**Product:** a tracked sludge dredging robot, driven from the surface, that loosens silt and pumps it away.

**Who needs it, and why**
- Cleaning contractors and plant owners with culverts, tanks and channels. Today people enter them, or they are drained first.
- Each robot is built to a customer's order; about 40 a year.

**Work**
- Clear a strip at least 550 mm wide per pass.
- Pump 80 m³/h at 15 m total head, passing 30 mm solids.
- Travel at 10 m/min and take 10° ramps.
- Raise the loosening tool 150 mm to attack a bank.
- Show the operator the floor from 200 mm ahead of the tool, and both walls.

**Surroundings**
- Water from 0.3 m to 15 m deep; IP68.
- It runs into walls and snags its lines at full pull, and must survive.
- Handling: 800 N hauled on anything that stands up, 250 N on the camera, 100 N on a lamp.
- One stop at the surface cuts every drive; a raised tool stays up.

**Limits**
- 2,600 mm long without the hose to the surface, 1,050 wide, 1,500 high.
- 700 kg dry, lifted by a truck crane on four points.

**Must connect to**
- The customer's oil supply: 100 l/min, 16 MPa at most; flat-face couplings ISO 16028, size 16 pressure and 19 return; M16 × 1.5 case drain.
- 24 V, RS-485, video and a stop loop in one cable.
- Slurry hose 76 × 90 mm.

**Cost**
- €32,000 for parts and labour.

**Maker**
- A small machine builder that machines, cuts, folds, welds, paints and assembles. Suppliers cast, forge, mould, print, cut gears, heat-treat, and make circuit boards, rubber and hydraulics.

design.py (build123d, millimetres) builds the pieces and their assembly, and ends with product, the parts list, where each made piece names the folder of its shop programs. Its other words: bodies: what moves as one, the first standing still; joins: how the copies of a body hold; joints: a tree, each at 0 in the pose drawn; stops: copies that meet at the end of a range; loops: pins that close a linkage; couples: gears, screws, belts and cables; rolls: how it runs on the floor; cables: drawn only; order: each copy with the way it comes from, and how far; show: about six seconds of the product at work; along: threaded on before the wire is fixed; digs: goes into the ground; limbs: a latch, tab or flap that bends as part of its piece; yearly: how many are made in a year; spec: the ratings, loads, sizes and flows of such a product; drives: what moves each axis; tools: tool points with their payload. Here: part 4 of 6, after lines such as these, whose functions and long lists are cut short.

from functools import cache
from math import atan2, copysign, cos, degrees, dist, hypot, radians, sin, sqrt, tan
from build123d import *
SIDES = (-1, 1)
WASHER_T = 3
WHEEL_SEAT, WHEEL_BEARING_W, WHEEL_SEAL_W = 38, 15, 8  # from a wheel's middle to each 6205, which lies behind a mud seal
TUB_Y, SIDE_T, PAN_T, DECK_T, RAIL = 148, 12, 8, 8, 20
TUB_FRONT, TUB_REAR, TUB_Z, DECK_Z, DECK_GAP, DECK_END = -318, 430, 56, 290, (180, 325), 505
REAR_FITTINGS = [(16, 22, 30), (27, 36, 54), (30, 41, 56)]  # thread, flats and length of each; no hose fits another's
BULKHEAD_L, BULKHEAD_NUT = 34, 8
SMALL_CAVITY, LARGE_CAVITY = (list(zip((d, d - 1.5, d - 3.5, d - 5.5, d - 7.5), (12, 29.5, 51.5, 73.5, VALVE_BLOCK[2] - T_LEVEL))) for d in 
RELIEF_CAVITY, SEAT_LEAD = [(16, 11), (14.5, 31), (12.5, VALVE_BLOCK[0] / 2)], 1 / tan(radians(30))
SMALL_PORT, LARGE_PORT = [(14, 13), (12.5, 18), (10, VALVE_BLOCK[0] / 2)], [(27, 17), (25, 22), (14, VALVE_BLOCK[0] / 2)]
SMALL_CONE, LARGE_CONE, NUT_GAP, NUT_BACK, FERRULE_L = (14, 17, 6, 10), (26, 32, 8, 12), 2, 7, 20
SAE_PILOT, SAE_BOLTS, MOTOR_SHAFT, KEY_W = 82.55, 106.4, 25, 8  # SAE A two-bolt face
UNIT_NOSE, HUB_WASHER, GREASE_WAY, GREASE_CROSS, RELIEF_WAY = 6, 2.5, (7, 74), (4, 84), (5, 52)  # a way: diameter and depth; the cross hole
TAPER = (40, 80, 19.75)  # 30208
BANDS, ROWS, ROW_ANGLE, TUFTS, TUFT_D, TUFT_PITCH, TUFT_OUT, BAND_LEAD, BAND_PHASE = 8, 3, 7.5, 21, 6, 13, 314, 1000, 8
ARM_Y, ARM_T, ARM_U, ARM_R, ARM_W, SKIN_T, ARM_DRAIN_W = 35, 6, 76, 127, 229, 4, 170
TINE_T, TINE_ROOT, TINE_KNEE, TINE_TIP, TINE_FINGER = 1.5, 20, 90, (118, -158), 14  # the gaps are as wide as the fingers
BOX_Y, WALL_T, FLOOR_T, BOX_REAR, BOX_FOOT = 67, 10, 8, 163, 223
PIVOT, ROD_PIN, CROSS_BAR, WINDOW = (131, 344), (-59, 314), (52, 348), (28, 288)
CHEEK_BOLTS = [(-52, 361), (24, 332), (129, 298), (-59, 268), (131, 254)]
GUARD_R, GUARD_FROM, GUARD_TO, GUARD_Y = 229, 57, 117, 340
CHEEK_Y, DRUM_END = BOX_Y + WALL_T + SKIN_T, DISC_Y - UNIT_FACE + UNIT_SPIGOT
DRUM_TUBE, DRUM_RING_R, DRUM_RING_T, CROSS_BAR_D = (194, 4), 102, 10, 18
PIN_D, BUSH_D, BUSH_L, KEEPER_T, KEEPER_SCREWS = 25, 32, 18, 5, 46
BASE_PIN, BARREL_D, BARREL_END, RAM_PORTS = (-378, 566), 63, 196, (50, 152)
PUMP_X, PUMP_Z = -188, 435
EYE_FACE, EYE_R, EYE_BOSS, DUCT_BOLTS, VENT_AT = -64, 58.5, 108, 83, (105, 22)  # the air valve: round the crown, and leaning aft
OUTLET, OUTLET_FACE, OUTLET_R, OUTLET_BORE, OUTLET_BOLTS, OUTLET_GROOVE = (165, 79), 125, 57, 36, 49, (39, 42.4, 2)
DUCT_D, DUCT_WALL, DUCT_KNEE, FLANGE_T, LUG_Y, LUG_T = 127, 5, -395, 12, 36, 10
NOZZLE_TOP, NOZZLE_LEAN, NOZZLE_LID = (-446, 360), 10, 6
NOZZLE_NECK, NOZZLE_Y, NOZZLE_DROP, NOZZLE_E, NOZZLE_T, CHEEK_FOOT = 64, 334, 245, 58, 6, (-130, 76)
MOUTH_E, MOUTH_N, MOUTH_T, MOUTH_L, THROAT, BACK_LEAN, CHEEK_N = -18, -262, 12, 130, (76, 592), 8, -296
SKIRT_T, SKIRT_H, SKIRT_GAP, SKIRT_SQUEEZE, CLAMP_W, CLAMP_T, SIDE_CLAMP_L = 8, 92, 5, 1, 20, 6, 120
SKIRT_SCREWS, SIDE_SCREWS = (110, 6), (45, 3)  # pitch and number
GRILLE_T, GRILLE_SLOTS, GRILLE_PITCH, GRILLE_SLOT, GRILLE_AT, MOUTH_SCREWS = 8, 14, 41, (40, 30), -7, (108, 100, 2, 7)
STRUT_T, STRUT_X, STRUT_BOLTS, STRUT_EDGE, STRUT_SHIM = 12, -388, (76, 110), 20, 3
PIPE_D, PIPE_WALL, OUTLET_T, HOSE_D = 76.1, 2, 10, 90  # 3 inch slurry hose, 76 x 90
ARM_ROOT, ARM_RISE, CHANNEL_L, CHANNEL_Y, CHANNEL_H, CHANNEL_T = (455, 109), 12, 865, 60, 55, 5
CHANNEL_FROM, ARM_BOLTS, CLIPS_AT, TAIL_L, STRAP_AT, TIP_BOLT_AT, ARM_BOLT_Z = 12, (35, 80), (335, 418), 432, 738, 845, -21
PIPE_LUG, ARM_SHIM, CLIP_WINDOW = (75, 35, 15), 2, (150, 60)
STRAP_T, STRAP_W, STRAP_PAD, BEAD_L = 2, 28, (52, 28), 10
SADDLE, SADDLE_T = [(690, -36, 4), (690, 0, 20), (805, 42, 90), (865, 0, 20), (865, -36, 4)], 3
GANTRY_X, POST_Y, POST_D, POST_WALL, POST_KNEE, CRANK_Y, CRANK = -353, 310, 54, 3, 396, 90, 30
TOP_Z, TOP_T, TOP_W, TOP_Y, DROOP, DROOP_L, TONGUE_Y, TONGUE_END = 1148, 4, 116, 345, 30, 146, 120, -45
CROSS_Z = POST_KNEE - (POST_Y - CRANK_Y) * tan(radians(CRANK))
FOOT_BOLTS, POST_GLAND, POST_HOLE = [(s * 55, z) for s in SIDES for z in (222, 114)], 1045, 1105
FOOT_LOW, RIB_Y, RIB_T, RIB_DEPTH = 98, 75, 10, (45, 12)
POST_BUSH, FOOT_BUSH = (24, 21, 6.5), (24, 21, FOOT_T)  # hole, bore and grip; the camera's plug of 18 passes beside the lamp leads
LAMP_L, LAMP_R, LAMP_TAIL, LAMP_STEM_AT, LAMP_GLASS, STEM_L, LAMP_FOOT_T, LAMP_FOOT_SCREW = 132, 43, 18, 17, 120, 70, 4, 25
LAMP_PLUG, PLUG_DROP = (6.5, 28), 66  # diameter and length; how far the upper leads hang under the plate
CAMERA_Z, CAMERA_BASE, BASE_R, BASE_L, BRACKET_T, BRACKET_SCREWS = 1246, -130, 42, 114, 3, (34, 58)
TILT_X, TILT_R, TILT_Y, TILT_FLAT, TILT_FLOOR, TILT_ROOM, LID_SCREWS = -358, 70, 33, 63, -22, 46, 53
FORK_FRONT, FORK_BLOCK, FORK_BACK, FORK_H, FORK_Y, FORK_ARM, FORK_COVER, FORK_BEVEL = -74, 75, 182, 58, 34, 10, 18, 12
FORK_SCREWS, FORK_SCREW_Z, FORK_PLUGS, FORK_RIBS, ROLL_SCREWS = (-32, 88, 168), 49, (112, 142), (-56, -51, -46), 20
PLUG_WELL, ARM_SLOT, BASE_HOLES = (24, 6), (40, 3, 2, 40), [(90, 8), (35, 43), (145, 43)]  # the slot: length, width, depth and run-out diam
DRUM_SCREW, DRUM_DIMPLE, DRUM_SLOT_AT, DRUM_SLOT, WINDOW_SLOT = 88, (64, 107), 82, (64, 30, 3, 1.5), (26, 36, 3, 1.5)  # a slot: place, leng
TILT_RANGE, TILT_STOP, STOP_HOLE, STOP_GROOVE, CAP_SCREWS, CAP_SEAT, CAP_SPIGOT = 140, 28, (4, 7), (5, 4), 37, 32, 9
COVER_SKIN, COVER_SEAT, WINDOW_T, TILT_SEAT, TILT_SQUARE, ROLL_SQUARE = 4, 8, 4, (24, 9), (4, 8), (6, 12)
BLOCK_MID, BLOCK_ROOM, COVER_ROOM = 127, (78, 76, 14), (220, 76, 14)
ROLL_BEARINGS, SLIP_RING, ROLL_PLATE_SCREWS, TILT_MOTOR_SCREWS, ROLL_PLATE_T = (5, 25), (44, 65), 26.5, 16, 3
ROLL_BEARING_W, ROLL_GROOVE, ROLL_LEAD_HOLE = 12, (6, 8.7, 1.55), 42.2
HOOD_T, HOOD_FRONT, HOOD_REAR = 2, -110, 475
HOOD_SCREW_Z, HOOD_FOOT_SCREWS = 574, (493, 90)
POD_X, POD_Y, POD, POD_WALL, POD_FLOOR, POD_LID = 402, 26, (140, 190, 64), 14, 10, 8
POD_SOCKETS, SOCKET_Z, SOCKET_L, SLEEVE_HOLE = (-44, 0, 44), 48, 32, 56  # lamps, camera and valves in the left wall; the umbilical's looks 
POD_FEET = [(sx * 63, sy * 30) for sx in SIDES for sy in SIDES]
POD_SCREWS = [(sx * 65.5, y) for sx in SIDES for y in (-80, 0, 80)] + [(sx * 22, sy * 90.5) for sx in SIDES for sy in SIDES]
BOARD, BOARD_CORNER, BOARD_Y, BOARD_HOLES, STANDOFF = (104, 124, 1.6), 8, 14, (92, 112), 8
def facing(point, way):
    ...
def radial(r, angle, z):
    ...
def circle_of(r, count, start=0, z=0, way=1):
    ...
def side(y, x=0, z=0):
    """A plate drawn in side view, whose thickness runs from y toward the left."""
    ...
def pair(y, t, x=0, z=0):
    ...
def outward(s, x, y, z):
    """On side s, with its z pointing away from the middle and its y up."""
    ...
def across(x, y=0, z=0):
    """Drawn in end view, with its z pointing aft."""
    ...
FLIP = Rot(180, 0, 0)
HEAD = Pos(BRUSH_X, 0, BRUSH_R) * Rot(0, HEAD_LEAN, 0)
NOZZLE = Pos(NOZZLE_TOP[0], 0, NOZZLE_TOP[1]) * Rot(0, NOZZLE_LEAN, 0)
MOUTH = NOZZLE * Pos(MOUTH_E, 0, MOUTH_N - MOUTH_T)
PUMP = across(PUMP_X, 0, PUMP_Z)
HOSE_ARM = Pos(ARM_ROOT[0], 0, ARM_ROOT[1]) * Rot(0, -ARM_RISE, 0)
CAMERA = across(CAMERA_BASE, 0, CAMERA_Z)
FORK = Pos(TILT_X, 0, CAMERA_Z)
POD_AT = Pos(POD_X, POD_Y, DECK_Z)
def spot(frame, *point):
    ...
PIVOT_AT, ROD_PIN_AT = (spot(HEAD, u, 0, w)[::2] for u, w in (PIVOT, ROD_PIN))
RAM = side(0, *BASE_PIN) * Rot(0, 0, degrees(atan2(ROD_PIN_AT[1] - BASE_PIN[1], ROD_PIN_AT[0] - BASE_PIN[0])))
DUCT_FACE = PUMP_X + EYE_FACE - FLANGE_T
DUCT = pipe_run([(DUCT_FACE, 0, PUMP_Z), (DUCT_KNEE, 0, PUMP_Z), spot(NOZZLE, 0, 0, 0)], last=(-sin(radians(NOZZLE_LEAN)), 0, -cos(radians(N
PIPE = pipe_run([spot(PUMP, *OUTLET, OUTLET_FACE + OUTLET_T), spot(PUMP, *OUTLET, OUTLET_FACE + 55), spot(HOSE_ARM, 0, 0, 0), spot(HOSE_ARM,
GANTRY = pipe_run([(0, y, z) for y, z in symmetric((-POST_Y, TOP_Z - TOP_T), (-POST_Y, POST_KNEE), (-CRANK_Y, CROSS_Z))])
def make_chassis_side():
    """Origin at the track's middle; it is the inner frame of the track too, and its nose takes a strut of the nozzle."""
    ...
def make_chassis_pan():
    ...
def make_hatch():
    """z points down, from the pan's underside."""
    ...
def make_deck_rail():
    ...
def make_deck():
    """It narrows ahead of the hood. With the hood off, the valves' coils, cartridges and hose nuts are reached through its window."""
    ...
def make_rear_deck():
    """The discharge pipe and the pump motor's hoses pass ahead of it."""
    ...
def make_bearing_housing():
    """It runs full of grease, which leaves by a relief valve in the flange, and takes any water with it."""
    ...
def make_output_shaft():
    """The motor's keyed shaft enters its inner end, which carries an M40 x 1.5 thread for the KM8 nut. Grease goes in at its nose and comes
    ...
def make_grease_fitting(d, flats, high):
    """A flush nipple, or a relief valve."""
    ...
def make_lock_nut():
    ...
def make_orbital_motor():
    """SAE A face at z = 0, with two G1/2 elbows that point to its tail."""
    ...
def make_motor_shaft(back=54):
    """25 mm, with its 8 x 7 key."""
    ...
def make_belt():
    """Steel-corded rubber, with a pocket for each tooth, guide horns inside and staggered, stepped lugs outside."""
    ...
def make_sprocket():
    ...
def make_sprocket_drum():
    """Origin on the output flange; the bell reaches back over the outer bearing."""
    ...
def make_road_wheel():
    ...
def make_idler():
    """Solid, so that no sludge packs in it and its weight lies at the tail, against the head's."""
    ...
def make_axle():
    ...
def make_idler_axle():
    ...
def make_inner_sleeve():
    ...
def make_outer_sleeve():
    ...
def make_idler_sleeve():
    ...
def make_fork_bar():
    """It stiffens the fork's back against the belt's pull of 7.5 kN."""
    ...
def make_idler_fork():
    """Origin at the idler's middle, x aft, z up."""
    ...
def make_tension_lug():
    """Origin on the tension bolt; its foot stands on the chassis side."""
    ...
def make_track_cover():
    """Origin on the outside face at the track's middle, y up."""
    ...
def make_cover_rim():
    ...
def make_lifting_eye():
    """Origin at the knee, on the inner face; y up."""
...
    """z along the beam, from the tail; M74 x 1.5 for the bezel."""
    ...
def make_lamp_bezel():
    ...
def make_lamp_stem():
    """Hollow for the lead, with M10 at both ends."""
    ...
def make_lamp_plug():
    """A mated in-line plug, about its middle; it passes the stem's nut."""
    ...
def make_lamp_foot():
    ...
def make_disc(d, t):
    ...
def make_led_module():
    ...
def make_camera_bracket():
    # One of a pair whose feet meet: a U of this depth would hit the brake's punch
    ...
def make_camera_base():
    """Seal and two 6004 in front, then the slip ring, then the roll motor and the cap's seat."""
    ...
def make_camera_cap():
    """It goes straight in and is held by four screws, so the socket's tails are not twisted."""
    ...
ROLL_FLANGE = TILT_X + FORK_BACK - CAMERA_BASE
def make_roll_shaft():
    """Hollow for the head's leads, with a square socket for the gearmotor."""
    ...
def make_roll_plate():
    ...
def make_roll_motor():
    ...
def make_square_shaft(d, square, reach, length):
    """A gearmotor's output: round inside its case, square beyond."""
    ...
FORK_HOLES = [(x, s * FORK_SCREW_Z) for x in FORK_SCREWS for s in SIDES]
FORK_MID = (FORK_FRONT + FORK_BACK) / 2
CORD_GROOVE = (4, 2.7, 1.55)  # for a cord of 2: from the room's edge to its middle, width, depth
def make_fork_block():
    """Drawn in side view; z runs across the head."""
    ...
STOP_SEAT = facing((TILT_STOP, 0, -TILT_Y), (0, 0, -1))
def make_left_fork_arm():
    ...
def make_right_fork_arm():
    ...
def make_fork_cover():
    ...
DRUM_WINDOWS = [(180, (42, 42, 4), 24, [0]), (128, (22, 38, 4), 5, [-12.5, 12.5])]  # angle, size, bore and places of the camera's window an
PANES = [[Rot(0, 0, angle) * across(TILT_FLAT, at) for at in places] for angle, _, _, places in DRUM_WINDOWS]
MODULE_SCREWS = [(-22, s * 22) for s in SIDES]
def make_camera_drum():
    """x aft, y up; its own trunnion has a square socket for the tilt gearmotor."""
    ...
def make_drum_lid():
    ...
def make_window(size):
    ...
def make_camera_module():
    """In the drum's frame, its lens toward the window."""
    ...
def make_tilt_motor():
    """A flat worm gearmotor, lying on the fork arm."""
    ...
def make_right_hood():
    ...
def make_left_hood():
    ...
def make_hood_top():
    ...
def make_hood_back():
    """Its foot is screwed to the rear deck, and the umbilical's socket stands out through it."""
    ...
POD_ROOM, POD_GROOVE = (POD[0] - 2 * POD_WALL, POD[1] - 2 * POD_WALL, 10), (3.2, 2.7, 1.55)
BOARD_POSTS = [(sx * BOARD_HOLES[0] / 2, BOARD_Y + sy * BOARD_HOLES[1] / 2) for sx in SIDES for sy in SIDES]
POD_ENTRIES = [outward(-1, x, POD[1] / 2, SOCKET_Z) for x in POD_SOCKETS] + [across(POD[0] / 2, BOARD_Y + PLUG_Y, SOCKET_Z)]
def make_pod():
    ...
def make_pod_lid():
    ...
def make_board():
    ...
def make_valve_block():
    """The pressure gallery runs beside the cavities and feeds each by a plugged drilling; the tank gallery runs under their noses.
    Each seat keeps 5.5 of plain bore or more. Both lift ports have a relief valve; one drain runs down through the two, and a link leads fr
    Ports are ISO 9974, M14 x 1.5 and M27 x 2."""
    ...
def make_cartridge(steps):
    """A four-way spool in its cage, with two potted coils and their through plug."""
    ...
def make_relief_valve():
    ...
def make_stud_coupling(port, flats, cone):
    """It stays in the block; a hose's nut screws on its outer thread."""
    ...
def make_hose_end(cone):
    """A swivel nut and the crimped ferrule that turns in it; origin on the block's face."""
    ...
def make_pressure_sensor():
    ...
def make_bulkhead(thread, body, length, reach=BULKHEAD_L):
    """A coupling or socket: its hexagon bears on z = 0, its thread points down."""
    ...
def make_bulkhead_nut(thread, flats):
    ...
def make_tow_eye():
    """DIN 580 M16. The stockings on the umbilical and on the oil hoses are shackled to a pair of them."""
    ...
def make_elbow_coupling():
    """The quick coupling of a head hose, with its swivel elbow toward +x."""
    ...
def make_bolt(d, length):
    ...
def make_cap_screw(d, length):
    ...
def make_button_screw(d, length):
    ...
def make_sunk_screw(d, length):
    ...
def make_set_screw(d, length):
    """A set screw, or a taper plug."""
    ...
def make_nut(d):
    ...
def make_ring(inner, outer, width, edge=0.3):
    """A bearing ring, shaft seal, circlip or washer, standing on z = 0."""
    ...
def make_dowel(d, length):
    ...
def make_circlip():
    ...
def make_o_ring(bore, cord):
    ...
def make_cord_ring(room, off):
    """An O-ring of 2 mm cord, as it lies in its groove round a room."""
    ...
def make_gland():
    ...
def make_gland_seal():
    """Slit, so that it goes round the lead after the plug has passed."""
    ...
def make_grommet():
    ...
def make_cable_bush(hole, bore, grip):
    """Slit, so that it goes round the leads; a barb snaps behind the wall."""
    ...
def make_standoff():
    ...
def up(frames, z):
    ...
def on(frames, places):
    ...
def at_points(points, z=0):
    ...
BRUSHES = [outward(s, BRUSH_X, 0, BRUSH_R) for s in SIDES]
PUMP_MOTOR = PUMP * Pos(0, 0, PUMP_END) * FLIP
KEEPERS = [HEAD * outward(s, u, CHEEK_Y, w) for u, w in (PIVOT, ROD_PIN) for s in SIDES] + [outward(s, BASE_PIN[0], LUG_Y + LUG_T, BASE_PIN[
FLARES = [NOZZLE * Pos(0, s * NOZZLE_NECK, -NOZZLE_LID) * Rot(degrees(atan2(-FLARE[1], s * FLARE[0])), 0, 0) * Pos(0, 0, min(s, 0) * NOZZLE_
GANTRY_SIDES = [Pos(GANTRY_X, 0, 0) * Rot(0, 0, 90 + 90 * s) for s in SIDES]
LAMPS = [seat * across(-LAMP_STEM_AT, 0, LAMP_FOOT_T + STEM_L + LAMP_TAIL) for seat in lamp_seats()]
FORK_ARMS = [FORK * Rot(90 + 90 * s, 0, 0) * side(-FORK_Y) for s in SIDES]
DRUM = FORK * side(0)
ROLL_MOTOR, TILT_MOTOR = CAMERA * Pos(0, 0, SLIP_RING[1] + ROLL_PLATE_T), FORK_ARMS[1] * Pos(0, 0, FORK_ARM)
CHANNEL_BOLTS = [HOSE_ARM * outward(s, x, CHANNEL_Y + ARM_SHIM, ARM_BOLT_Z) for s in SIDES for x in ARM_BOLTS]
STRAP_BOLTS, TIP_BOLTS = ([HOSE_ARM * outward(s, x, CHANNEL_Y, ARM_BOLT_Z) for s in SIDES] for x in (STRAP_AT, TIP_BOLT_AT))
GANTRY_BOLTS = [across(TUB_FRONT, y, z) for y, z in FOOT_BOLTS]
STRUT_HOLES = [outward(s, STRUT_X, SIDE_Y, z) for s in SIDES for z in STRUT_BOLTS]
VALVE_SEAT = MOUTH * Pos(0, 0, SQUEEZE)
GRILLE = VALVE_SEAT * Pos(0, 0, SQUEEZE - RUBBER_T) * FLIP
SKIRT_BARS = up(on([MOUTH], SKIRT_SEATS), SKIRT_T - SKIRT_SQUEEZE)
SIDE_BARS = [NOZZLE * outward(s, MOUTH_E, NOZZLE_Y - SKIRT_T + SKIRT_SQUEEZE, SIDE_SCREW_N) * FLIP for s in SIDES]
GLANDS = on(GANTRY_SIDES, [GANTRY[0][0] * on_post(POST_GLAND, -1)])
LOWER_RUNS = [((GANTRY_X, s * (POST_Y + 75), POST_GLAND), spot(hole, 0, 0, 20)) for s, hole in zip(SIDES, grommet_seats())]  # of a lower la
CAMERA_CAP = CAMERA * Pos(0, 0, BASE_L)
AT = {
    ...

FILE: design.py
    "Coupling screw": [PUMP * radial(MOTOR_SHAFT / 2 + 10, 180, COUPLING_SCREW)],
    "Pump motor": [PUMP_MOTOR * Rot(0, 0, 90)],
    "Pump motor shaft": [PUMP_MOTOR],

    "Outlet O-ring": [PUMP * Pos(*OUTLET, OUTLET_FACE - OUTLET_GROOVE[2] / 2)],
    "Outlet flange": [PUMP * Pos(*OUTLET, OUTLET_FACE)],
    "Outlet bolt": on([PUMP * Pos(*OUTLET)], circle_of(OUTLET_BOLTS, 4, 23, OUTLET_FACE + OUTLET_T)),
    "Pipe stub": [PIPE[0][0]],
    "Pipe fall": [PIPE[1][0]],
    "Pipe tail": [PIPE[2][0]],
    "Pipe lug": on([HOSE_ARM], pair(CHANNEL_Y - CHANNEL_T - ARM_SHIM - PIPE_LUG[2], PIPE_LUG[2])),
    "Hose bead": [HOSE_ARM * across(TAIL_L)],
    "Hose": [HOSE_ARM],
    "Hose clip": [HOSE_ARM * across(x) for x in CLIPS_AT],
    "Hose arm": [HOSE_ARM],
    "Arm shim": on([HOSE_ARM], pair(CHANNEL_Y, ARM_SHIM) + pair(CHANNEL_Y - CHANNEL_T - ARM_SHIM, ARM_SHIM)),
    "Arm bolt": up(CHANNEL_BOLTS, LUG_T),
    "Saddle cheek": on([HOSE_ARM], pair(CHANNEL_Y - CHANNEL_T - SADDLE_T, SADDLE_T)),
    "Hose strap": [HOSE_ARM * Pos(STRAP_AT, 0, 0)],
    "Strap bolt": up(STRAP_BOLTS, STRAP_T) + TIP_BOLTS,
    "Strap nut": [f * Pos(0, 0, -CHANNEL_T - SADDLE_T) * FLIP for f in STRAP_BOLTS + TIP_BOLTS],

    "Duct flange": [across(DUCT_FACE, 0, PUMP_Z)],
    "Duct bolt": on([across(DUCT_FACE, 0, PUMP_Z)], circle_of(DUCT_BOLTS, 4, 45, way=-1)),
    "Duct neck": [DUCT[0][0]],
    "Duct leg": [DUCT[1][0]],
    "Duct lug": pair(LUG_Y, LUG_T, DUCT_KNEE, PUMP_Z),
    "Pivot tube": [side(0, *PIVOT_AT)],
    "Pivot bush": [outward(s, PIVOT_AT[0], BOX_Y - 2.3, PIVOT_AT[1]) for s in SIDES],
    "Nozzle top": [NOZZLE],
    "Nozzle front": [NOZZLE * across(-NOZZLE_E - NOZZLE_T, 0, -NOZZLE_LID)],
    "Nozzle back": [NOZZLE * Pos(NOZZLE_E, 0, -NOZZLE_LID) * Rot(0, BACK_LEAN, 0) * across(0)],
    "Front flare": FLARES,
    "Rear flare": FLARES,
    "Nozzle cheek": on([NOZZLE], pair(NOZZLE_Y, NOZZLE_T)),
    "Nozzle rim": [MOUTH],
    "Nozzle strut": pair(TUB_Y - STRUT_SHIM - STRUT_T, STRUT_T),
    "Strut shim": pair(TUB_Y - STRUT_SHIM, STRUT_SHIM, STRUT_X, STRUT_BOLTS[0]),
    "Strut washer": STRUT_HOLES,
    "Strut bolt": up(STRUT_HOLES, 2.5),
    "Nozzle skirt": on([MOUTH], SKIRT_SEATS),
    "Skirt bar": SKIRT_BARS,
    "Skirt screw": on(up(SKIRT_BARS, CLAMP_T), in_row(*SKIRT_SCREWS)),
    "Side skirt": on([NOZZLE], pair(NOZZLE_Y - SKIRT_T, SKIRT_T)),
    "Side bar": SIDE_BARS,
    "Side screw": on(up(SIDE_BARS, CLAMP_T), in_row(*SIDE_SCREWS)),
    "Foot valve": [VALVE_SEAT],
    "Nozzle grille": [GRILLE],
    "Grille screw": on(up([GRILLE], GRILLE_T), GridLocations(*MOUTH_SCREWS).locations),

    "Arm plate": on([HEAD], pair(ARM_Y - ARM_T, ARM_T)),
    "Arm rim": [HEAD * side(0)],
    "Arm wall": [HEAD * across(u, 0, ARM_W) for u in (3 - ARM_U, ARM_U - 3 - SKIN_T)],
    "Motor drum": [HEAD * outward(s, 0, ARM_Y, 0) for s in SIDES],
    "Drum ring": [HEAD * outward(s, 0, DRUM_END - DRUM_RING_T, 0) for s in SIDES],
    "Box floor": [HEAD * Pos(0, 0, ARM_W)],
    "Box wall": on([HEAD], pair(BOX_Y, WALL_T)),
    "Box front": [HEAD],
    "Cross bar": [HEAD * side(0, *CROSS_BAR)],
    "Left cheek": [HEAD * side(SKIN_T - CHEEK_Y)],
    "Right cheek": [HEAD * side(CHEEK_Y)],
    "Guard": on([HEAD], pair(CHEEK_Y, GUARD_Y - CHEEK_Y)),
    "Tine seat": [HEAD],
    "Tine": [HEAD],
    "Tine screw": up(on([HEAD], TINE_HOLES), TINE_T),
    "Cheek bolt": [HEAD * outward(s, u, CHEEK_Y, w) for s in SIDES for u, w in CHEEK_BOLTS],
    "Head pin": [HEAD * side(0, *pin) for pin in (PIVOT, ROD_PIN)],
    "Base pin": [side(0, *BASE_PIN)],
    "Rod spacer": [HEAD * outward(s, ROD_PIN[0], 20.3, ROD_PIN[1]) for s in SIDES],
    "Keeper": KEEPERS,
    "Keeper screw": on(KEEPERS, at_points(keeper_holes((0, 0)), KEEPER_T)),
    "Cylinder barrel": [RAM],
    "Cylinder rod": [RAM],
    "Holding valve": [RAM * HOLDING_PORT],

    "End disc": BRUSHES,
    "Core liner": BRUSHES,
    "Left core": BRUSHES[:1],
    "Right core": BRUSHES[1:],
    "Left tufts": [BRUSHES[0] * Rot(0, 0, k * 360 / BANDS) for k in range(BANDS)],
    "Right tufts": [BRUSHES[1] * Rot(0, 0, k * 360 / BANDS) for k in range(BANDS)],
    "Core screw": on(BRUSHES, core_screws()),

    "Post": on(GANTRY_SIDES, [GANTRY[0][0]]),
    "Crank": on(GANTRY_SIDES, [GANTRY[1][0]]),
    "Cross tube": on(GANTRY_SIDES[:1], [GANTRY[2][0]]),
    "Gantry foot": [across(GANTRY_X + POST_D / 2)],
    "Gantry rib": pair(RIB_Y, RIB_T, GANTRY_X, CROSS_Z),
    "Gantry bolt": [f * Pos(0, 0, GANTRY_X + POST_D / 2 - TUB_FRONT) * FLIP for f in GANTRY_BOLTS],
    "Gantry nut": up(GANTRY_BOLTS, PAN_T),
    "Lamp plate": [Location()],
    "Lead gland": GLANDS,
    "Gland seal": GLANDS,
    "Post bush": on(GANTRY_SIDES, [GANTRY[0][0] * on_post(POST_HOLE, 1)]),
    "Foot bush": [across(TUB_FRONT, 0, CROSS_Z)],
    "Grommet": grommet_seats(),
    "Lamp foot": [seat * Rot(0, 0, 180 * (k > 1)) for k, seat in enumerate(lamp_seats())],
    "Lamp foot screw": [seat * foot_screw(k) * Pos(0, 0, LAMP_FOOT_T) for k, seat in enumerate(lamp_seats())],
    "Lamp stem": up(lamp_seats(), LAMP_FOOT_T),
    "Stem nut": [seat * Pos(0, 0, -TOP_T) * FLIP for seat in lamp_seats()],
    "Lamp body": LAMPS,
    "Lamp potting": up(LAMPS, 40),
    "LED module": up(LAMPS, 96),
    "Lamp O-ring": up(LAMPS, LAMP_GLASS - 1),
    "Lamp glass": up(LAMPS, LAMP_GLASS),
    "Lamp bezel": LAMPS,
    "Lamp plug": up(lamp_seats()[:2], 26 - PLUG_DROP) + [facing((Vector(a) + b) / 2, Vector(b) - a) for a, b in LOWER_RUNS],

    "Camera bracket": [Pos(BRACKET_X, 0, TOP_Z) * Rot(0, 0, 90 - 90 * s) for s in SIDES],
    "Bracket screw": at_points(BRACKET_FEET, TOP_Z + BRACKET_T),
    "Bracket nut": [f * FLIP for f in at_points(BRACKET_FEET, TOP_Z - TOP_T)],
    "Camera base": [CAMERA],
    "Base screw": [CAMERA * radial(BASE_R + BRACKET_T, a, z) for a in (0, 180) for z in BRACKET_SCREWS],
    "Camera cap": [CAMERA_CAP],
    "Cap O-ring": up([CAMERA_CAP], -CAP_SPIGOT / 2),
    "Cap screw": on([CAMERA_CAP], circle_of(CAP_SCREWS, 4, 45, 6)),
    "Camera socket": [CAMERA_CAP * Pos(0, -20, 6)],
    "Roll seal": [CAMERA],
    "Roll inner ring": [CAMERA * Pos(0, 0, z) for z in ROLL_BEARINGS],
    "Roll outer ring": [CAMERA * Pos(0, 0, z) for z in ROLL_BEARINGS],
    "Roll circlip": up([CAMERA], ROLL_BEARINGS[1] + ROLL_BEARING_W + 0.05),
    "Slip ring stator": up([CAMERA], SLIP_RING[0]),
    "Slip ring rotor": up([CAMERA], SLIP_RING[0] + 0.5),
    "Roll plate": up([CAMERA], SLIP_RING[1]),
    "Roll plate screw": on([ROLL_MOTOR], circle_of(ROLL_PLATE_SCREWS, 2, 90)),
    "Roll motor": [ROLL_MOTOR],
    "Roll motor shaft": [ROLL_MOTOR],
    "Roll motor screw": on([ROLL_MOTOR], circle_of(12, 2, 90, -ROLL_PLATE_T, -1)),
    "Roll shaft": [CAMERA],
    "Roll flange screw": on([CAMERA], circle_of(ROLL_SCREWS, 4, 45, ROLL_FLANGE + 6)),
    "Fork block": [DRUM],
    "Roll O-ring": up([CAMERA], ROLL_FLANGE - ROLL_GROOVE[2] / 2),

    "Purge washer": [FORK * Pos(x, 0, FORK_H - PLUG_WELL[1]) for x in FORK_PLUGS],
    "Purge plug": [FORK * Pos(x, 0, FORK_H - PLUG_WELL[1] + 1.5) for x in FORK_PLUGS],
    "Block O-ring": [f * Pos(BLOCK_MID, 0, -CORD_GROOVE[2] / 2) for f in FORK_ARMS],
    "Left fork arm": FORK_ARMS[:1],
    "Right fork arm": FORK_ARMS[1:],
    "Cover O-ring": [f * Pos(FORK_MID, 0, FORK_ARM + CORD_GROOVE[2] / 2) for f in FORK_ARMS],
    "Fork cover": up(FORK_ARMS, FORK_ARM),
    "Short cover screw": on(FORK_ARMS, at_points(FORK_HOLES[:2], FORK_ARM + COVER_SEAT)),
    "Long cover screw": on(FORK_ARMS, at_points(FORK_HOLES[2:], FORK_ARM + COVER_SEAT)),
    "Tilt seal": FORK_ARMS,
    "Tilt inner ring": up(FORK_ARMS, 4),
    "Tilt outer ring": up(FORK_ARMS, 4),
    "Tilt motor": [TILT_MOTOR],
    "Tilt motor shaft": [TILT_MOTOR],
    "Tilt motor screw": on([TILT_MOTOR], circle_of(TILT_MOTOR_SCREWS, 2, 90, 3)),
    "Camera drum": [DRUM],
    "Drum lid": [DRUM],
    "Drum O-ring": up([DRUM], TILT_Y - 8.35),
    "Drum lid screw": on([DRUM], circle_of(LID_SCREWS, 4, 64, TILT_Y)),
    "Drum screw": [DRUM * radial(TILT_R - 4, DRUM_SCREW, 0)],
    "Stop pin": up([DRUM * STOP_SEAT], 1 - STOP_HOLE[1]),
    "Camera window": on([DRUM], PANES[0]),
    "Camera lamp": on([DRUM], PANES[1]),
    "Camera module": [DRUM],
    "Module screw": on([DRUM], at_points(MODULE_SCREWS, TILT_FLOOR + 3)),

    "Left hood": [Location()],
    "Right hood": [Location()],
    "Hood top": [Location()],
    "Hood back": [Location()],
    "Hood side screw": [PUMP * hood_screw(s) for s in SIDES],
    "Hood foot screw": [Pos(HOOD_FOOT_SCREWS[0], s * HOOD_FOOT_SCREWS[1], DECK_Z + HOOD_T) for s in SIDES],

    "Pod": [POD_AT],
    "Pod screw": [POD_AT * Pos(x, y, -DECK_T) * FLIP for x, y in POD_FEET],
    "Pod socket": on([POD_AT], POD_ENTRIES[:3]),
    "Umbilical socket": on([POD_AT], POD_ENTRIES[3:]),
    "Standoff": on([POD_AT], at_points(BOARD_POSTS, POD_FLOOR)),
    "Control board": [POD_AT * Pos(0, BOARD_Y, POD_FLOOR + STANDOFF)],
    "Board screw": on([POD_AT], at_points(BOARD_POSTS, POD_FLOOR + STANDOFF + BOARD[2])),
    "Pod O-ring": up([POD_AT], POD[2] - POD_GROOVE[2] / 2),
    "Pod lid": up([POD_AT], POD[2]),
    "Pod lid screw": on([POD_AT], at_points(POD_SCREWS, POD[2] + POD_LID)),
}


def copies(name, piece):
    return [place * piece for place in AT[name]]


if __name__ == "__main__":
    assembly = Compound(children=[
        *copies("Chassis pan", make_chassis_pan()),  # Chassis pan
        *copies("Chassis side", make_chassis_side()),  # Chassis side
        *copies("Deck rail", make_deck_rail()),  # Deck rail
        *copies("Tension lug", make_tension_lug()),  # Tension lug
        *copies("Arm lug", make_arm_lug()),  # Arm lug
        *copies("Deck", make_deck()),  # Deck
        *copies("Rear deck", make_rear_deck()),  # Rear deck
        *copies("Deck screw", make_cap_screw(10, 25)),  # Deck screw
        *copies("Elbow coupling", make_elbow_coupling()),  # Elbow coupling
        *copies("Bulkhead nut", make_bulkhead_nut(22, 30)),  # Bulkhead nut
        *copies("Drain union", make_bulkhead(*REAR_FITTINGS[0])),  # Drain union
        *copies("Drain nut", make_bulkhead_nut(*REAR_FITTINGS[0][:2])),  # Drain nut
        *copies("Pressure coupling", make_bulkhead(*REAR_FITTINGS[1])),  # Pressure coupling
        *copies("Pressure nut", make_bulkhead_nut(*REAR_FITTINGS[1][:2])),  # Pressure nut
        *copies("Tank coupling", make_bulkhead(*REAR_FITTINGS[2])),  # Tank coupling
        *copies("Tank nut", make_bulkhead_nut(*REAR_FITTINGS[2][:2])),  # Tank nut
        *copies("Tow eye", make_tow_eye()),  # Tow eye
        *copies("Tow nut", make_nut(16)),  # Tow nut
        *copies("Hatch", make_hatch()),  # Hatch
        *copies("Hatch screw", make_sunk_screw(8, 16)),  # Hatch screw
        *copies("Valve block", make_valve_block()),  # Valve block
        *copies("Valve block screw", make_sunk_screw(10, 25)),  # Valve block screw
        *copies("Lift valve", make_cartridge(SMALL_CAVITY)),  # Lift valve
        *copies("Track valve", make_cartridge(SMALL_CAVITY)),  # Track valve
        *copies("Brush valve", make_cartridge(SMALL_CAVITY)),  # Brush valve
        *copies("Pump valve", make_cartridge(LARGE_CAVITY)),  # Pump valve
        *copies("Lowering relief valve", make_relief_valve()),  # Lowering relief valve
        *copies("Lifting relief valve", make_relief_valve()),  # Lifting relief valve
        *copies("Gallery plug", make_set_screw(20, 10)),  # Gallery plug
        *copies("Feed plug", make_set_screw(16, 8)),  # Feed plug
        *copies("Drain plug", make_set_screw(10, 8)),  # Drain plug
        *copies("Small stud coupling", make_stud_coupling(SMALL_PORT, 19, SMALL_CONE)),  # Small stud coupling
        *copies("Large stud coupling", make_stud_coupling(LARGE_PORT, 32, LARGE_CONE)),  # Large stud coupling
        *copies("Small hose end", make_hose_end(SMALL_CONE)),  # Small hose end
        *copies("Large hose end", make_hose_end(LARGE_CONE)),  # Large hose end
        *copies("Pressure sensor", make_pressure_sensor()),  # Pressure sensor
        *copies("Bearing housing", make_bearing_housing()),  # Bearing housing
        *copies("Output shaft", make_output_shaft()),  # Output shaft
        *copies("Taper cone", make_ring(TAPER[0], 59, TAPER[2])),  # Taper cone
        *copies("Taper cup", make_ring(59.2, *TAPER[1:])),  # Taper cup
        *copies("Cassette seal", make_ring(60.2, 80.07, 12)),  # Cassette seal
        *copies("Cassette sleeve", make_ring(49.93, 60, 12)),  # Cassette sleeve
        *copies("Lock nut", make_lock_nut()),  # Lock nut
        *copies("Grease nipple", make_grease_fitting(8, 9, 3)),  # Grease nipple
        *copies("Grease relief valve", make_grease_fitting(6, 9, 7)),  # Grease relief valve
        *copies("Orbital motor", make_orbital_motor()),  # Orbital motor
        *copies("Orbital motor shaft", make_motor_shaft()),  # Orbital motor shaft
        *copies("Motor O-ring", make_o_ring(82, 2)),  # Motor O-ring
        *copies("Motor screw", make_cap_screw(12, 35)),  # Motor screw
        *copies("Housing screw", make_cap_screw(10, 25)),  # Housing screw
        *copies("Hub washer", make_ring(13, 24, HUB_WASHER, 0.1)),  # Hub washer
        *copies("Hub bolt", make_bolt(12, 30)),  # Hub bolt
        *copies("Sprocket drum", make_sprocket_drum()),  # Sprocket drum
        *copies("Sprocket", make_sprocket()),  # Sprocket
        *copies("Belt", make_belt()),  # Belt
        *copies("Axle", make_axle()),  # Axle
        *copies("Road wheel", make_road_wheel()),  # Road wheel
        *copies("Idler", make_idler()),  # Idler
        *copies("Idler axle", make_idler_axle()),  # Idler axle
        *copies("Idler fork", make_idler_fork()),  # Idler fork
        *copies("Fork bar", make_fork_bar()),  # Fork bar
        *copies("Inner sleeve", make_inner_sleeve()),  # Inner sleeve
        *copies("Outer sleeve", make_outer_sleeve()),  # Outer sleeve
        *copies("Idler sleeve", make_idler_sleeve()),  # Idler sleeve
        *copies("Wheel inner ring", make_ring(25, 33.6, WHEEL_BEARING_W)),  # Wheel inner ring
        *copies("Wheel outer ring", make_ring(34.1, 52, WHEEL_BEARING_W)),  # Wheel outer ring
        *copies("Wheel seal", make_ring(31.6, 52.2, WHEEL_SEAL_W)),  # Wheel seal
        *copies("Inner washer", make_ring(17, 30, WASHER_T, 0.1)),  # Inner washer
        *copies("Inner axle bolt", make_bolt(16, 35)),  # Inner axle bolt
        *copies("Idler clamp bolt", make_bolt(16, 45)),  # Idler clamp bolt
        *copies("Outer washer", make_ring(17, 30, WASHER_T, 0.1)),  # Outer washer
        *copies("Outer axle bolt", make_bolt(16, 30)),  # Outer axle bolt
        *copies("Tension bolt", make_bolt(16, 100)),  # Tension bolt
        *copies("Tension nut", make_nut(16)),  # Tension nut
        *copies("Track cover", make_track_cover()),  # Track cover
        *copies("Cover rim", make_cover_rim()),  # Cover rim
        *copies("Lifting eye", make_lifting_eye()),  # Lifting eye
        *copies("Eye bolt", make_bolt(12, 30)),  # Eye bolt
        *copies("Eye nut", make_nut(12)),  # Eye nut
        *copies("Pump cradle", make_pump_cradle()),  # Pump cradle
        *copies("Pump foot", make_pump_foot()),  # Pump foot
        *copies("Pump foot screw", make_cap_screw(10, 100)),  # Pump foot screw
        *copies("Volute", make_volute()),  # Volute
        *copies("Volute screw", make_cap_screw(8, 40)),  # Volute screw
        *copies("Volute O-ring", make_o_ring(180, 3.5)),  # Volute O-ring
        *copies("Air valve", make_air_valve()),  # Air valve
        *copies("Duct O-ring", make_o_ring(130, 3)),  # Duct O-ring
        *copies("Housing O-ring", make_o_ring(110, 2)),  # Housing O-ring
        *copies("Oil chamber O-ring", make_o_ring(106, 2.5)),  # Oil chamber O-ring
        *copies("Wear shim", make_wear_shim()),  # Wear shim
        *copies("Wear plate", make_wear_plate()),  # Wear plate
        *copies("Wear plate screw", make_sunk_screw(6, 20)),  # Wear plate screw
        *copies("Impeller", make_impeller()),  # Impeller
        *copies("Impeller washer", make_impeller_washer()),  # Impeller washer
        *copies("Impeller bolt", make_bolt(12, 25)),  # Impeller bolt
        *copies("Seal plate", make_seal_plate()),  # Seal plate
        *copies("Oil plug", make_set_screw(10, 8)),  # Oil plug
        *copies("Seal seat", make_ring(42, 58, 10)),  # Seal seat
        *copies("Seal head", make_ring(40, 56, 30)),  # Seal head
        *copies("Lip seal", make_ring(44.6, 62.2, 8)),  # Lip seal
        *copies("Bearing cap", make_bearing_cap()),  # Bearing cap
        *copies("Pump housing", make_pump_housing()),  # Pump housing
        *copies("Inspection plug", make_set_screw(14, 8)),  # Inspection plug
        *copies("Pump housing screw", make_cap_screw(8, 30)),  # Pump housing screw
        *copies("Pump shaft", make_pump_shaft()),  # Pump shaft
        *copies("Key", make_key()),  # Key
        *copies("Front inner ring", make_ring(50, 72, 27)),  # Front inner ring
        *copies("Front outer ring", make_ring(72.4, 110, 27)),  # Front outer ring
        *copies("Rear inner ring", make_ring(35, 52, 21)),  # Rear inner ring
        *copies("Rear outer ring", make_ring(52.4, 80, 21)),  # Rear outer ring
        *copies("Coupling", make_coupling()),  # Coupling
        *copies("Coupling screw", make_set_screw(6, 10)),  # Coupling screw
        *copies("Pump motor", make_pump_motor()),  # Pump motor
        *copies("Pump motor shaft", make_motor_shaft()),  # Pump motor shaft
        *copies("Outlet O-ring", make_o_ring(78, 2.5)),  # Outlet O-ring
        *copies("Outlet flange", make_outlet_flange()),  # Outlet flange
        *copies("Outlet bolt", make_bolt(6, 20)),  # Outlet bolt
        *copies("Pipe stub", make_pipe_stub()),  # Pipe stub
        *copies("Pipe fall", make_pipe_fall()),  # Pipe fall
        *copies("Pipe tail", make_pipe_tail()),  # Pipe tail
        *copies("Pipe lug", make_pipe_lug()),  # Pipe lug
        *copies("Hose bead", make_hose_bead()),  # Hose bead
        *copies("Hose", make_hose()),  # Hose
        *copies("Hose clip", make_hose_clip()),  # Hose clip
        *copies("Hose arm", make_hose_arm()),  # Hose arm
        *copies("Arm shim", make_arm_shim()),  # Arm shim
        *copies("Arm bolt", make_bolt(10, 30)),  # Arm bolt
        *copies("Saddle cheek", make_saddle_cheek()),  # Saddle cheek
        *copies("Hose strap", make_hose_strap()),  # Hose strap
        *copies("Strap bolt", make_bolt(6, 16)),  # Strap bolt
        *copies("Strap nut", make_nut(6)),  # Strap nut
        *copies("Duct flange", make_duct_flange()),  # Duct flange
        *copies("Duct bolt", make_cap_screw(10, 30)),  # Duct bolt
        *copies("Duct neck", make_duct_neck()),  # Duct neck
        *copies("Duct leg", make_duct_leg()),  # Duct leg
        *copies("Duct lug", make_duct_lug()),  # Duct lug
        *copies("Pivot tube", make_pivot_tube()),  # Pivot tube
        *copies("Pivot bush", make_pivot_bush()),  # Pivot bush
        *copies("Nozzle top", make_nozzle_top()),  # Nozzle top
        *copies("Nozzle front", make_nozzle_front()),  # Nozzle front
        *copies("Nozzle back", make_nozzle_back()),  # Nozzle back
        *copies("Front flare", make_front_flare()),  # Front flare
        *copies("Rear flare", make_rear_flare()),  # Rear flare
        *copies("Nozzle cheek", make_nozzle_cheek()),  # Nozzle cheek
        *copies("Nozzle rim", make_nozzle_rim()),  # Nozzle rim
        *copies("Nozzle strut", make_nozzle_strut()),  # Nozzle strut
        *copies("Strut shim", make_strut_shim()),  # Strut shim
        *copies("Strut washer", make_ring(13, 24, 2.5, 0.1)),  # Strut washer
        *copies("Strut bolt", make_bolt(12, 30)),  # Strut bolt
        *copies("Nozzle skirt", make_nozzle_skirt()),  # Nozzle skirt
        *copies("Skirt bar", make_skirt_bar()),  # Skirt bar
        *copies("Skirt screw", make_sunk_screw(6, 25)),  # Skirt screw
        *copies("Side skirt", make_side_skirt()),  # Side skirt
        *copies("Side bar", make_side_bar()),  # Side bar
        *copies("Side screw", make_sunk_screw(6, 20)),  # Side screw
        *copies("Foot valve", make_foot_valve()),  # Foot valve
        *copies("Nozzle grille", make_nozzle_grille()),  # Nozzle grille
        *copies("Grille screw", make_sunk_screw(6, 25)),  # Grille screw
        *copies("Arm plate", make_arm_plate()),  # Arm plate
        *copies("Arm rim", make_arm_rim()),  # Arm rim
        *copies("Arm wall", make_arm_wall()),  # Arm wall
        *copies("Motor drum", make_motor_drum()),  # Motor drum
        *copies("Drum ring", make_drum_ring()),  # Drum ring
        *copies("Box floor", make_box_floor()),  # Box floor
        *copies("Box wall", make_box_wall()),  # Box wall
        *copies("Box front", make_box_front()),  # Box front
        *copies("Cross bar", make_cross_bar()),  # Cross bar
        *copies("Left cheek", make_left_cheek()),  # Left cheek
        *copies("Right cheek", make_right_cheek()),  # Right cheek
        *copies("Guard", make_guard()),  # Guard
        *copies("Tine seat", make_tine_seat()),  # Tine seat
        *copies("Tine", make_tine()),  # Tine
        *copies("Tine screw", make_bolt(8, 16)),  # Tine screw
        *copies("Cheek bolt", make_bolt(10, 16)),  # Cheek bolt
        *copies("Head pin", make_head_pin()),  # Head pin
        *copies("Base pin", make_base_pin()),  # Base pin
        *copies("Rod spacer", make_rod_spacer()),  # Rod spacer
        *copies("Keeper", make_keeper()),  # Keeper
        *copies("Keeper screw", make_button_screw(6, 16)),  # Keeper screw
        *copies("Cylinder barrel", make_ram_barrel()),  # Cylinder barrel
        *copies("Cylinder rod", make_ram_rod()),  # Cylinder rod
        *copies("Holding valve", make_relief_valve()),  # Holding valve
        *copies("End disc", make_end_disc()),  # End disc
        *copies("Core liner", make_core_liner()),  # Core liner
        *copies("Left core", make_left_core()),  # Left core
        *copies("Right core", make_right_core()),  # Right core
        *copies("Left tufts", make_left_tufts()),  # Left tufts
        *copies("Right tufts", make_right_tufts()),  # Right tufts
        *copies("Core screw", make_sunk_screw(6, 30)),  # Core screw
        *copies("Post", make_post()),  # Post
        *copies("Crank", make_crank()),  # Crank
        *copies("Cross tube", make_cross_tube()),  # Cross tube
        *copies("Gantry foot", make_gantry_foot()),  # Gantry foot
        *copies("Gantry rib", make_gantry_rib()),  # Gantry rib
        *copies("Gantry bolt", make_bolt(10, 30)),  # Gantry bolt
        *copies("Gantry nut", make_nut(10)),  # Gantry nut
        *copies("Lamp plate", make_lamp_plate()),  # Lamp plate
        *copies("Lead gland", make_gland()),  # Lead gland
        *copies("Gland seal", make_gland_seal()),  # Gland seal
        *copies("Post bush", make_cable_bush(*POST_BUSH)),  # Post bush
        *copies("Foot bush", make_cable_bush(*FOOT_BUSH)),  # Foot bush
        *copies("Grommet", make_grommet()),  # Grommet
        *copies("Lamp foot", make_lamp_foot()),  # Lamp foot
        *copies("Lamp foot screw", make_button_screw(4, 8)),  # Lamp foot screw
        *copies("Lamp stem", make_lamp_stem()),  # Lamp stem
        *copies("Stem nut", make_nut(10)),  # Stem nut
        *copies("Lamp body", make_lamp_body()),  # Lamp body
        *copies("Lamp potting", make_ring(3, 10.96, 30)),  # Lamp potting
        *copies("LED module", make_led_module()),  # LED module
        *copies("Lamp O-ring", make_o_ring(56, 2.5)),  # Lamp O-ring
        *copies("Lamp glass", make_disc(70, 6)),  # Lamp glass
        *copies("Lamp bezel", make_lamp_bezel()),  # Lamp bezel
        *copies("Lamp plug", make_lamp_plug()),  # Lamp plug
        *copies("Camera bracket", make_camera_bracket()),  # Camera bracket
        *copies("Bracket screw", make_cap_screw(6, 16)),  # Bracket screw
        *copies("Bracket nut", make_nut(6)),  # Bracket nut
        *copies("Camera base", make_camera_base()),  # Camera base
        *copies("Base screw", make_button_screw(6, 12)),  # Base screw
        *copies("Camera cap", make_camera_cap()),  # Camera cap
        *copies("Cap O-ring", make_o_ring(60, 2)),  # Cap O-ring
        *copies("Cap screw", make_sunk_screw(3, 12)),  # Cap screw
        *copies("Camera socket", make_bulkhead(12, 18, 30, 8)),  # Camera socket
        *copies("Roll seal", make_ring(24.6, 42.2, 5)),  # Roll seal
        *copies("Roll inner ring", make_ring(20, 27, ROLL_BEARING_W)),  # Roll inner ring
        *copies("Roll outer ring", make_ring(27.5, 42, ROLL_BEARING_W)),  # Roll outer ring
        *copies("Roll circlip", make_circlip()),  # Roll circlip
        *copies("Slip ring stator", make_ring(24.2, 45.9, 21)),  # Slip ring stator
        *copies("Slip ring rotor", make_ring(12, 24, 19)),  # Slip ring rotor
        *copies("Roll plate", make_roll_plate()),  # Roll plate
        *copies("Roll plate screw", make_sunk_screw(3, 8)),  # Roll plate screw
        *copies("Roll motor", make_roll_motor()),  # Roll motor
        *copies("Roll motor shaft", make_square_shaft(8, ROLL_SQUARE[0], 3.5, 11.9)),  # Roll motor shaft
        *copies("Roll motor screw", make_sunk_screw(3, 8)),  # Roll motor screw
        *copies("Roll shaft", make_roll_shaft()),  # Roll shaft
        *copies("Roll flange screw", make_cap_screw(4, 14)),  # Roll flange screw
        *copies("Fork block", make_fork_block()),  # Fork block
        *copies("Roll O-ring", make_o_ring(12, 2)),  # Roll O-ring
        *copies("Purge washer", make_ring(10.7, 16, 1.5, 0.1)),  # Purge washer
        *copies("Purge plug", make_cap_screw(10, 16)),  # Purge plug
        *copies("Block O-ring", make_cord_ring(BLOCK_ROOM, CORD_GROOVE[0])),  # Block O-ring
        *copies("Left fork arm", make_left_fork_arm()),  # Left fork arm
        *copies("Right fork arm", make_right_fork_arm()),  # Right fork arm
        *copies("Cover O-ring", make_cord_ring(COVER_ROOM, CORD_GROOVE[0])),  # Cover O-ring
        *copies("Fork cover", make_fork_cover()),  # Fork cover
        *copies("Short cover screw", make_cap_screw(4, 16)),  # Short cover screw
        *copies("Long cover screw", make_cap_screw(4, 25)),  # Long cover screw
        *copies("Tilt seal", make_ring(17.6, 24.2, 4)),  # Tilt seal
        *copies("Tilt inner ring", make_ring(15, 17.9, 5)),  # Tilt inner ring
        *copies("Tilt outer ring", make_ring(18.4, 24, 5)),  # Tilt outer ring
        *copies("Tilt motor", make_tilt_motor()),  # Tilt motor
        *copies("Tilt motor shaft", make_square_shaft(6, TILT_SQUARE[0], 0.5, 8.9)),  # Tilt motor shaft
        *copies("Tilt motor screw", make_cap_screw(3, 8)),  # Tilt motor screw
        *copies("Camera drum", make_camera_drum()),  # Camera drum
        *copies("Drum lid", make_drum_lid()),  # Drum lid
        *copies("Drum O-ring", make_o_ring(88, 2)),  # Drum O-ring
        *copies("Drum lid screw", make_sunk_screw(3, 10)),  # Drum lid screw
        *copies("Drum screw", make_cap_screw(4, 8)),  # Drum screw
        *copies("Stop pin", make_dowel(4, 10)),  # Stop pin
        *copies("Camera window", make_window(DRUM_WINDOWS[0][1])),  # Camera window
        *copies("Camera lamp", make_window(DRUM_WINDOWS[1][1])),  # Camera lamp
        *copies("Camera module", make_camera_module()),  # Camera module
        *copies("Module screw", make_cap_screw(3, 8)),  # Module screw
        *copies("Left hood", make_left_hood()),  # Left hood
        *copies("Right hood", make_right_hood()),  # Right hood
        *copies("Hood top", make_hood_top()),  # Hood top
        *copies("Hood back", make_hood_back()),  # Hood back
        *copies("Hood side screw", make_button_screw(5, 12)),  # Hood side screw
        *copies("Hood foot screw", make_bolt(6, 10)),  # Hood foot screw
        *copies("Pod", make_pod()),  # Pod
        *copies("Pod screw", make_cap_screw(6, 20)),  # Pod screw
        *copies("Pod socket", make_bulkhead(16, 21, SOCKET_L, POD_WALL)),  # Pod socket
        *copies("Umbilical socket", make_bulkhead(16, 24, 40, POD_WALL)),  # Umbilical socket
        *copies("Standoff", make_standoff()),  # Standoff
        *copies("Control board", make_board()),  # Control board
        *copies("Board screw", make_cap_screw(3, 6)),  # Board screw
        *copies("Pod O-ring", make_cord_ring(POD_ROOM, POD_GROOVE[0])),  # Pod O-ring
        *copies("Pod lid", make_pod_lid()),  # Pod lid
        *copies("Pod lid screw", make_cap_screw(4, 16)),  # Pod lid screw
    ])


# ---------------------------------------------------------------- the product

STEEL, MILD, SHAFT, STAINLESS, ALU, IRON, NBR = "structural steel S355", "mild steel S235", "stainless steel 420", "stainless steel 304", "aluminium 6061-T6", "cast iron", "rubber NBR"
BLACK, RED, GREY, WHITE, RUBBER = "#2b2b2a paint", "#a81410 paint", "#b9b6b4 paint", "#ecebea plastic", "black rubber"
BRIGHT, DARK = "stainless steel", "blackened steel"


def made(material, finish, **more):
    return dict(material=material, finish=finish, **more)


def bought(name, **more):
    return dict(bought=name, **more)


def thread(male, d, pitch, start, end, x=0, y=0):
    return {"male": male, "d": d, "pitch": pitch, "from": (x, y, start), "to": (x, y, end)}


def thread_at(place, d, pitch, depth):
    return {"male": False, "d": d, "pitch": pitch, "from": spot(place, 0, 0, 0), "to": spot(place, 0, 0, -depth)}


def cartridge(name, steps, grams):
    return bought(name, material="stainless steel 316", finish=BRIGHT, grams=grams, threads=[thread(True, steps[0][0], 1.5, 0, 1 - steps[0][1])])


def stud_coupling(sizes, port, pitch, cone, grams):
    (d, depth), (outer, _, high, long) = port[0], cone
    return bought(f"straight stud coupling ISO 8434-1, {sizes}, 25 MPa", finish=BRIGHT, grams=grams, threads=[thread(True, d, pitch, 0, 1 - depth), thread(True, outer, 1.5, high, high + long)])


def hose_end(size, cone, grams):
    d, _, high, long = cone
    return bought(f"hose end with swivel nut and sealing cone, DKOL {size}, 25 MPa", finish=BRIGHT, grams=grams, threads=[thread(False, d, 1.5, high + NUT_GAP, high + long)])


SPOOL = "pressure-compensated proportional 4/3 cartridge valve, {}, 25 MPa, coils 24 V 0.8 A IP68"
CYLINDER = "hydraulic cylinder 50/25 x 80, double acting, 16 MPa, with a cavity for its holding valve"
ROLL_DRIVE = "geared DC motor 32 mm, 24 V 4 W, 600:1, 1.5 N m, with absolute sine-cosine encoder on its output"
TILT_DRIVE = "flat worm-geared DC motor 24 V 2 W, 0.4 N m, with absolute sine-cosine encoder on its output"
LEAD_GLAND = "cable gland M12x1.5, bore 8, with a slit seal for a lead of 3"


# Screws are set with medium thread locker, which also seals the four duct bolts in their through holes
# The wheels are packed with waterproof grease between their seals, and their sleeves are set on the axles with sealant
# Each drive unit is filled with 0.15 l of waterproof EP2 grease, by its nipple, until it shows at the relief valve, and again every 100 hours
# The pump's seal chamber takes 0.13 l of white oil, ISO VG 32, by its plug; milky oil shows a worn seal
# Shims are drawn at their nominal thickness, and are chosen in steps of 0.5 at assembly
PIECES = {
    "Chassis pan": made(MILD, BLACK),
    "Chassis side": made(STEEL, BLACK),
    "Deck rail": made(STEEL, BLACK),
    "Tension lug": made(STEEL, BLACK),
    "Arm lug": made(STEEL, BLACK),
    "Deck": made(STEEL, BLACK),
    "Rear deck": made(STEEL, BLACK),
    "Deck screw": bought("ISO4762 M10x25", finish=BRIGHT),
    "Elbow coupling": bought("hydraulic bulkhead quick coupling M22x1.5 with swivel elbow, 25 MPa", finish=BRIGHT, grams=330, threads=[thread(True, 22, 1.5, 0, -BULKHEAD_L)]),
    "Bulkhead nut": bought("bulkhead lock nut M22x1.5", finish=BRIGHT, grams=25, threads=[thread(False, 22, 1.5, 0, BULKHEAD_NUT)]),
    "Drain union": bought("hydraulic bulkhead union M16x1.5, without a valve", finish=BRIGHT, grams=90, threads=[thread(True, 16, 1.5, 0, -BULKHEAD_L)]),
    "Drain nut": bought("bulkhead lock nut M16x1.5", finish=BRIGHT, grams=15, threads=[thread(False, 16, 1.5, 0, BULKHEAD_NUT)]),
    "Pressure coupling": bought("hydraulic bulkhead coupling M27x2, flat face nipple ISO 16028 size 16, 25 MPa", finish=BRIGHT, grams=420, threads=[thread(True, 27, 2, 0, -BULKHEAD_L)]),
    "Pressure nut": bought("bulkhead lock nut M27x2", finish=BRIGHT, grams=35, threads=[thread(False, 27, 2, 0, BULKHEAD_NUT)]),
    "Tank coupling": bought("hydraulic bulkhead coupling M30x2, flat face socket ISO 16028 size 19, 25 MPa", finish=BRIGHT, grams=560, threads=[thread(True, 30, 2, 0, -BULKHEAD_L)]),
    "Tank nut": bought("bulkhead lock nut M30x2", finish=BRIGHT, grams=45, threads=[thread(False, 30, 2, 0, BULKHEAD_NUT)]),
    "Tow eye": bought("eye bolt DIN 580 M16, 700 kg", material="stainless steel 316", finish=BRIGHT, grams=280, threads=[thread(True, 16, 2, 0, -27)]),
    "Tow nut": bought("ISO4032 M16", finish=BRIGHT),
    "Hatch": made(STEEL, BLACK),
    "Hatch screw": bought("ISO10642 M8x16", finish=BRIGHT),
    "Valve block": made(ALU, "aluminium"),
    "Valve block screw": bought("ISO10642 M10x25", finish=BRIGHT),
    "Lift valve": cartridge(SPOOL.format("motor spool, 2 l/min"), SMALL_CAVITY, 900),
    "Track valve": cartridge(SPOOL.format("closed centre, 4 l/min"), SMALL_CAVITY, 900),
    "Brush valve": cartridge(SPOOL.format("closed centre, 20 l/min"), SMALL_CAVITY, 900),
    "Pump valve": cartridge(SPOOL.format("motor spool, 60 l/min"), LARGE_CAVITY, 1100),
    "Lowering relief valve": cartridge("relief cartridge M16x1.5, 20 l/min, set to 1.2 MPa", RELIEF_CAVITY, 80),
    "Lifting relief valve": cartridge("relief cartridge M16x1.5, 20 l/min, set to 6 MPa", RELIEF_CAVITY, 80),
    "Gallery plug": bought("taper plug DIN 906 M20x1.5", finish=BRIGHT, grams=19, threads=[thread(True, 20, 1.5, 0, -10)]),
    "Feed plug": bought("taper plug DIN 906 M16x1.5", finish=BRIGHT, grams=10, threads=[thread(True, 16, 1.5, 0, -8)]),
    "Drain plug": bought("taper plug DIN 906 M10x1", finish=BRIGHT, grams=4, threads=[thread(True, 10, 1, 0, -8)]),
    "Small stud coupling": stud_coupling("M14x1.5 to 8L", SMALL_PORT, 1.5, SMALL_CONE, 30),
    "Large stud coupling": stud_coupling("M27x2 to 18L", LARGE_PORT, 2, LARGE_CONE, 120),
    "Small hose end": hose_end("8L", SMALL_CONE, 40),
    "Large hose end": hose_end("18L", LARGE_CONE, 130),
    "Pressure sensor": bought("pressure and temperature sensor 25 MPa, 0.5 to 4.5 V, M14x1.5, IP68", finish=BRIGHT, grams=70, threads=[thread(True, 14, 1.5, 0, -12)]),
    "Bearing housing": made("ductile iron", BLACK),
    "Output shaft": made("alloy steel 42CrMo4", "zinc steel", threads=[thread(True, 40, 1.5, 10, 19)]),
    "Taper cone": bought("taper roller bearing 30208", finish="steel", grams=260),
    "Taper cup": bought("taper roller bearing 30208", finish="steel", grams=160),
    "Cassette seal": bought("cassette seal 50x80x12, NBR lips in a steel case", finish=DARK, grams=90),
    "Cassette sleeve": bought("cassette seal 50x80x12, NBR lips in a steel case", finish=DARK, grams=40),
    "Lock nut": bought("bearing lock nut KM8 M40x1.5, self-locking", finish=DARK, grams=85, threads=[thread(False, 40, 1.5, 0, 9)]),
    "Grease nipple": bought("flush grease nipple DIN 3405 M8x1", finish=BRIGHT, grams=3, threads=[thread(True, 8, 1, 0, -6)]),
    "Grease relief valve": bought("grease relief valve M6x1, opens at 0.5 bar", finish=BRIGHT, grams=4, threads=[thread(True, 6, 1, 0, -6)]),
    "Orbital motor": bought("orbital hydraulic motor 160 cm3, SAE A, 300 N m at 14 MPa, high-pressure shaft seal", finish=BLACK, grams=5900),
    "Orbital motor shaft": bought("orbital hydraulic motor 160 cm3, SAE A, 300 N m at 14 MPa, high-pressure shaft seal", finish="steel", grams=500),
    "Motor O-ring": bought("ORING 82x2", material=NBR),
    "Motor screw": bought("ISO4762 M12x35", finish=BRIGHT),
    "Housing screw": bought("ISO4762 M10x25", finish=BRIGHT),
    "Hub washer": bought("ISO7089 M12", finish=BRIGHT),
    "Hub bolt": bought("ISO4017 M12x30", finish=BRIGHT),
    "Sprocket drum": made(STEEL, BLACK),
    "Sprocket": made("wear steel 450 HB", BLACK),
    "Belt": bought("rubber track belt 150x72x25, steel corded", material="rubber NR", finish=RUBBER, grams=17000),
    "Axle": made(SHAFT, BRIGHT),
    "Road wheel": made("steel C45", BLACK),
    "Idler": made("steel C45", BLACK),
    "Idler axle": made(SHAFT, BRIGHT),
    "Idler fork": made(STEEL, BLACK),
    "Fork bar": made(STEEL, BLACK),
    "Inner sleeve": made(SHAFT, BRIGHT),
    "Outer sleeve": made(SHAFT, BRIGHT),
    "Idler sleeve": made(SHAFT, BRIGHT),
    "Wheel inner ring": bought("BEARING 6205"),
    "Wheel outer ring": bought("BEARING 6205"),
    "Wheel seal": bought("triple-lip mud seal 32x52x8", material=NBR, finish=RUBBER),
    "Inner washer": bought("ISO7089 M16", finish=BRIGHT),
    "Inner axle bolt": bought("ISO4017 M16x35", finish=BRIGHT),
    "Idler clamp bolt": bought("ISO4017 M16x45", finish=BRIGHT),
    "Outer washer": bought("ISO7089 M16", finish=BRIGHT),
    "Outer axle bolt": bought("ISO4017 M16x30", finish=BRIGHT),

    "Tension bolt": bought("ISO4017 M16x100", finish=BRIGHT),
    "Tension nut": bought("ISO4032 M16", finish=BRIGHT),
    "Track cover": made(STEEL, BLACK),
    "Cover rim": made(MILD, BLACK),
    "Lifting eye": made(STEEL, RED),
    "Eye bolt": bought("ISO4017 M12x30", finish=BRIGHT),
    "Eye nut": bought("ISO4032 M12", finish=BRIGHT),
    "Pump cradle": made(STEEL, BLACK),
    "Pump foot": made(STEEL, BLACK),
    "Pump foot screw": bought("ISO4762 M10x100", finish=BRIGHT),
    "Volute": made(IRON, BLACK),
    "Volute screw": bought("ISO4762 M8x40", finish=BRIGHT),
    "Volute O-ring": bought("ORING 180x3.5", material=NBR),
    "Air valve": bought("air release valve with inlet check, M14x1.5 taper, 6 bar", material="stainless steel 316", finish=BRIGHT, grams=35, threads=[thread(True, 14, 1.5, 0, -11)]),
    "Duct O-ring": bought("ORING 130x3", material=NBR),
    "Housing O-ring": bought("ORING 110x2", material=NBR),
    "Oil chamber O-ring": bought("ORING 106x2.5", material=NBR),
    "Wear shim": made(STAINLESS, BRIGHT),
    "Wear plate": made("wear steel 450 HB", "steel"),
    "Wear plate screw": bought("ISO10642 M6x20", finish=BRIGHT),
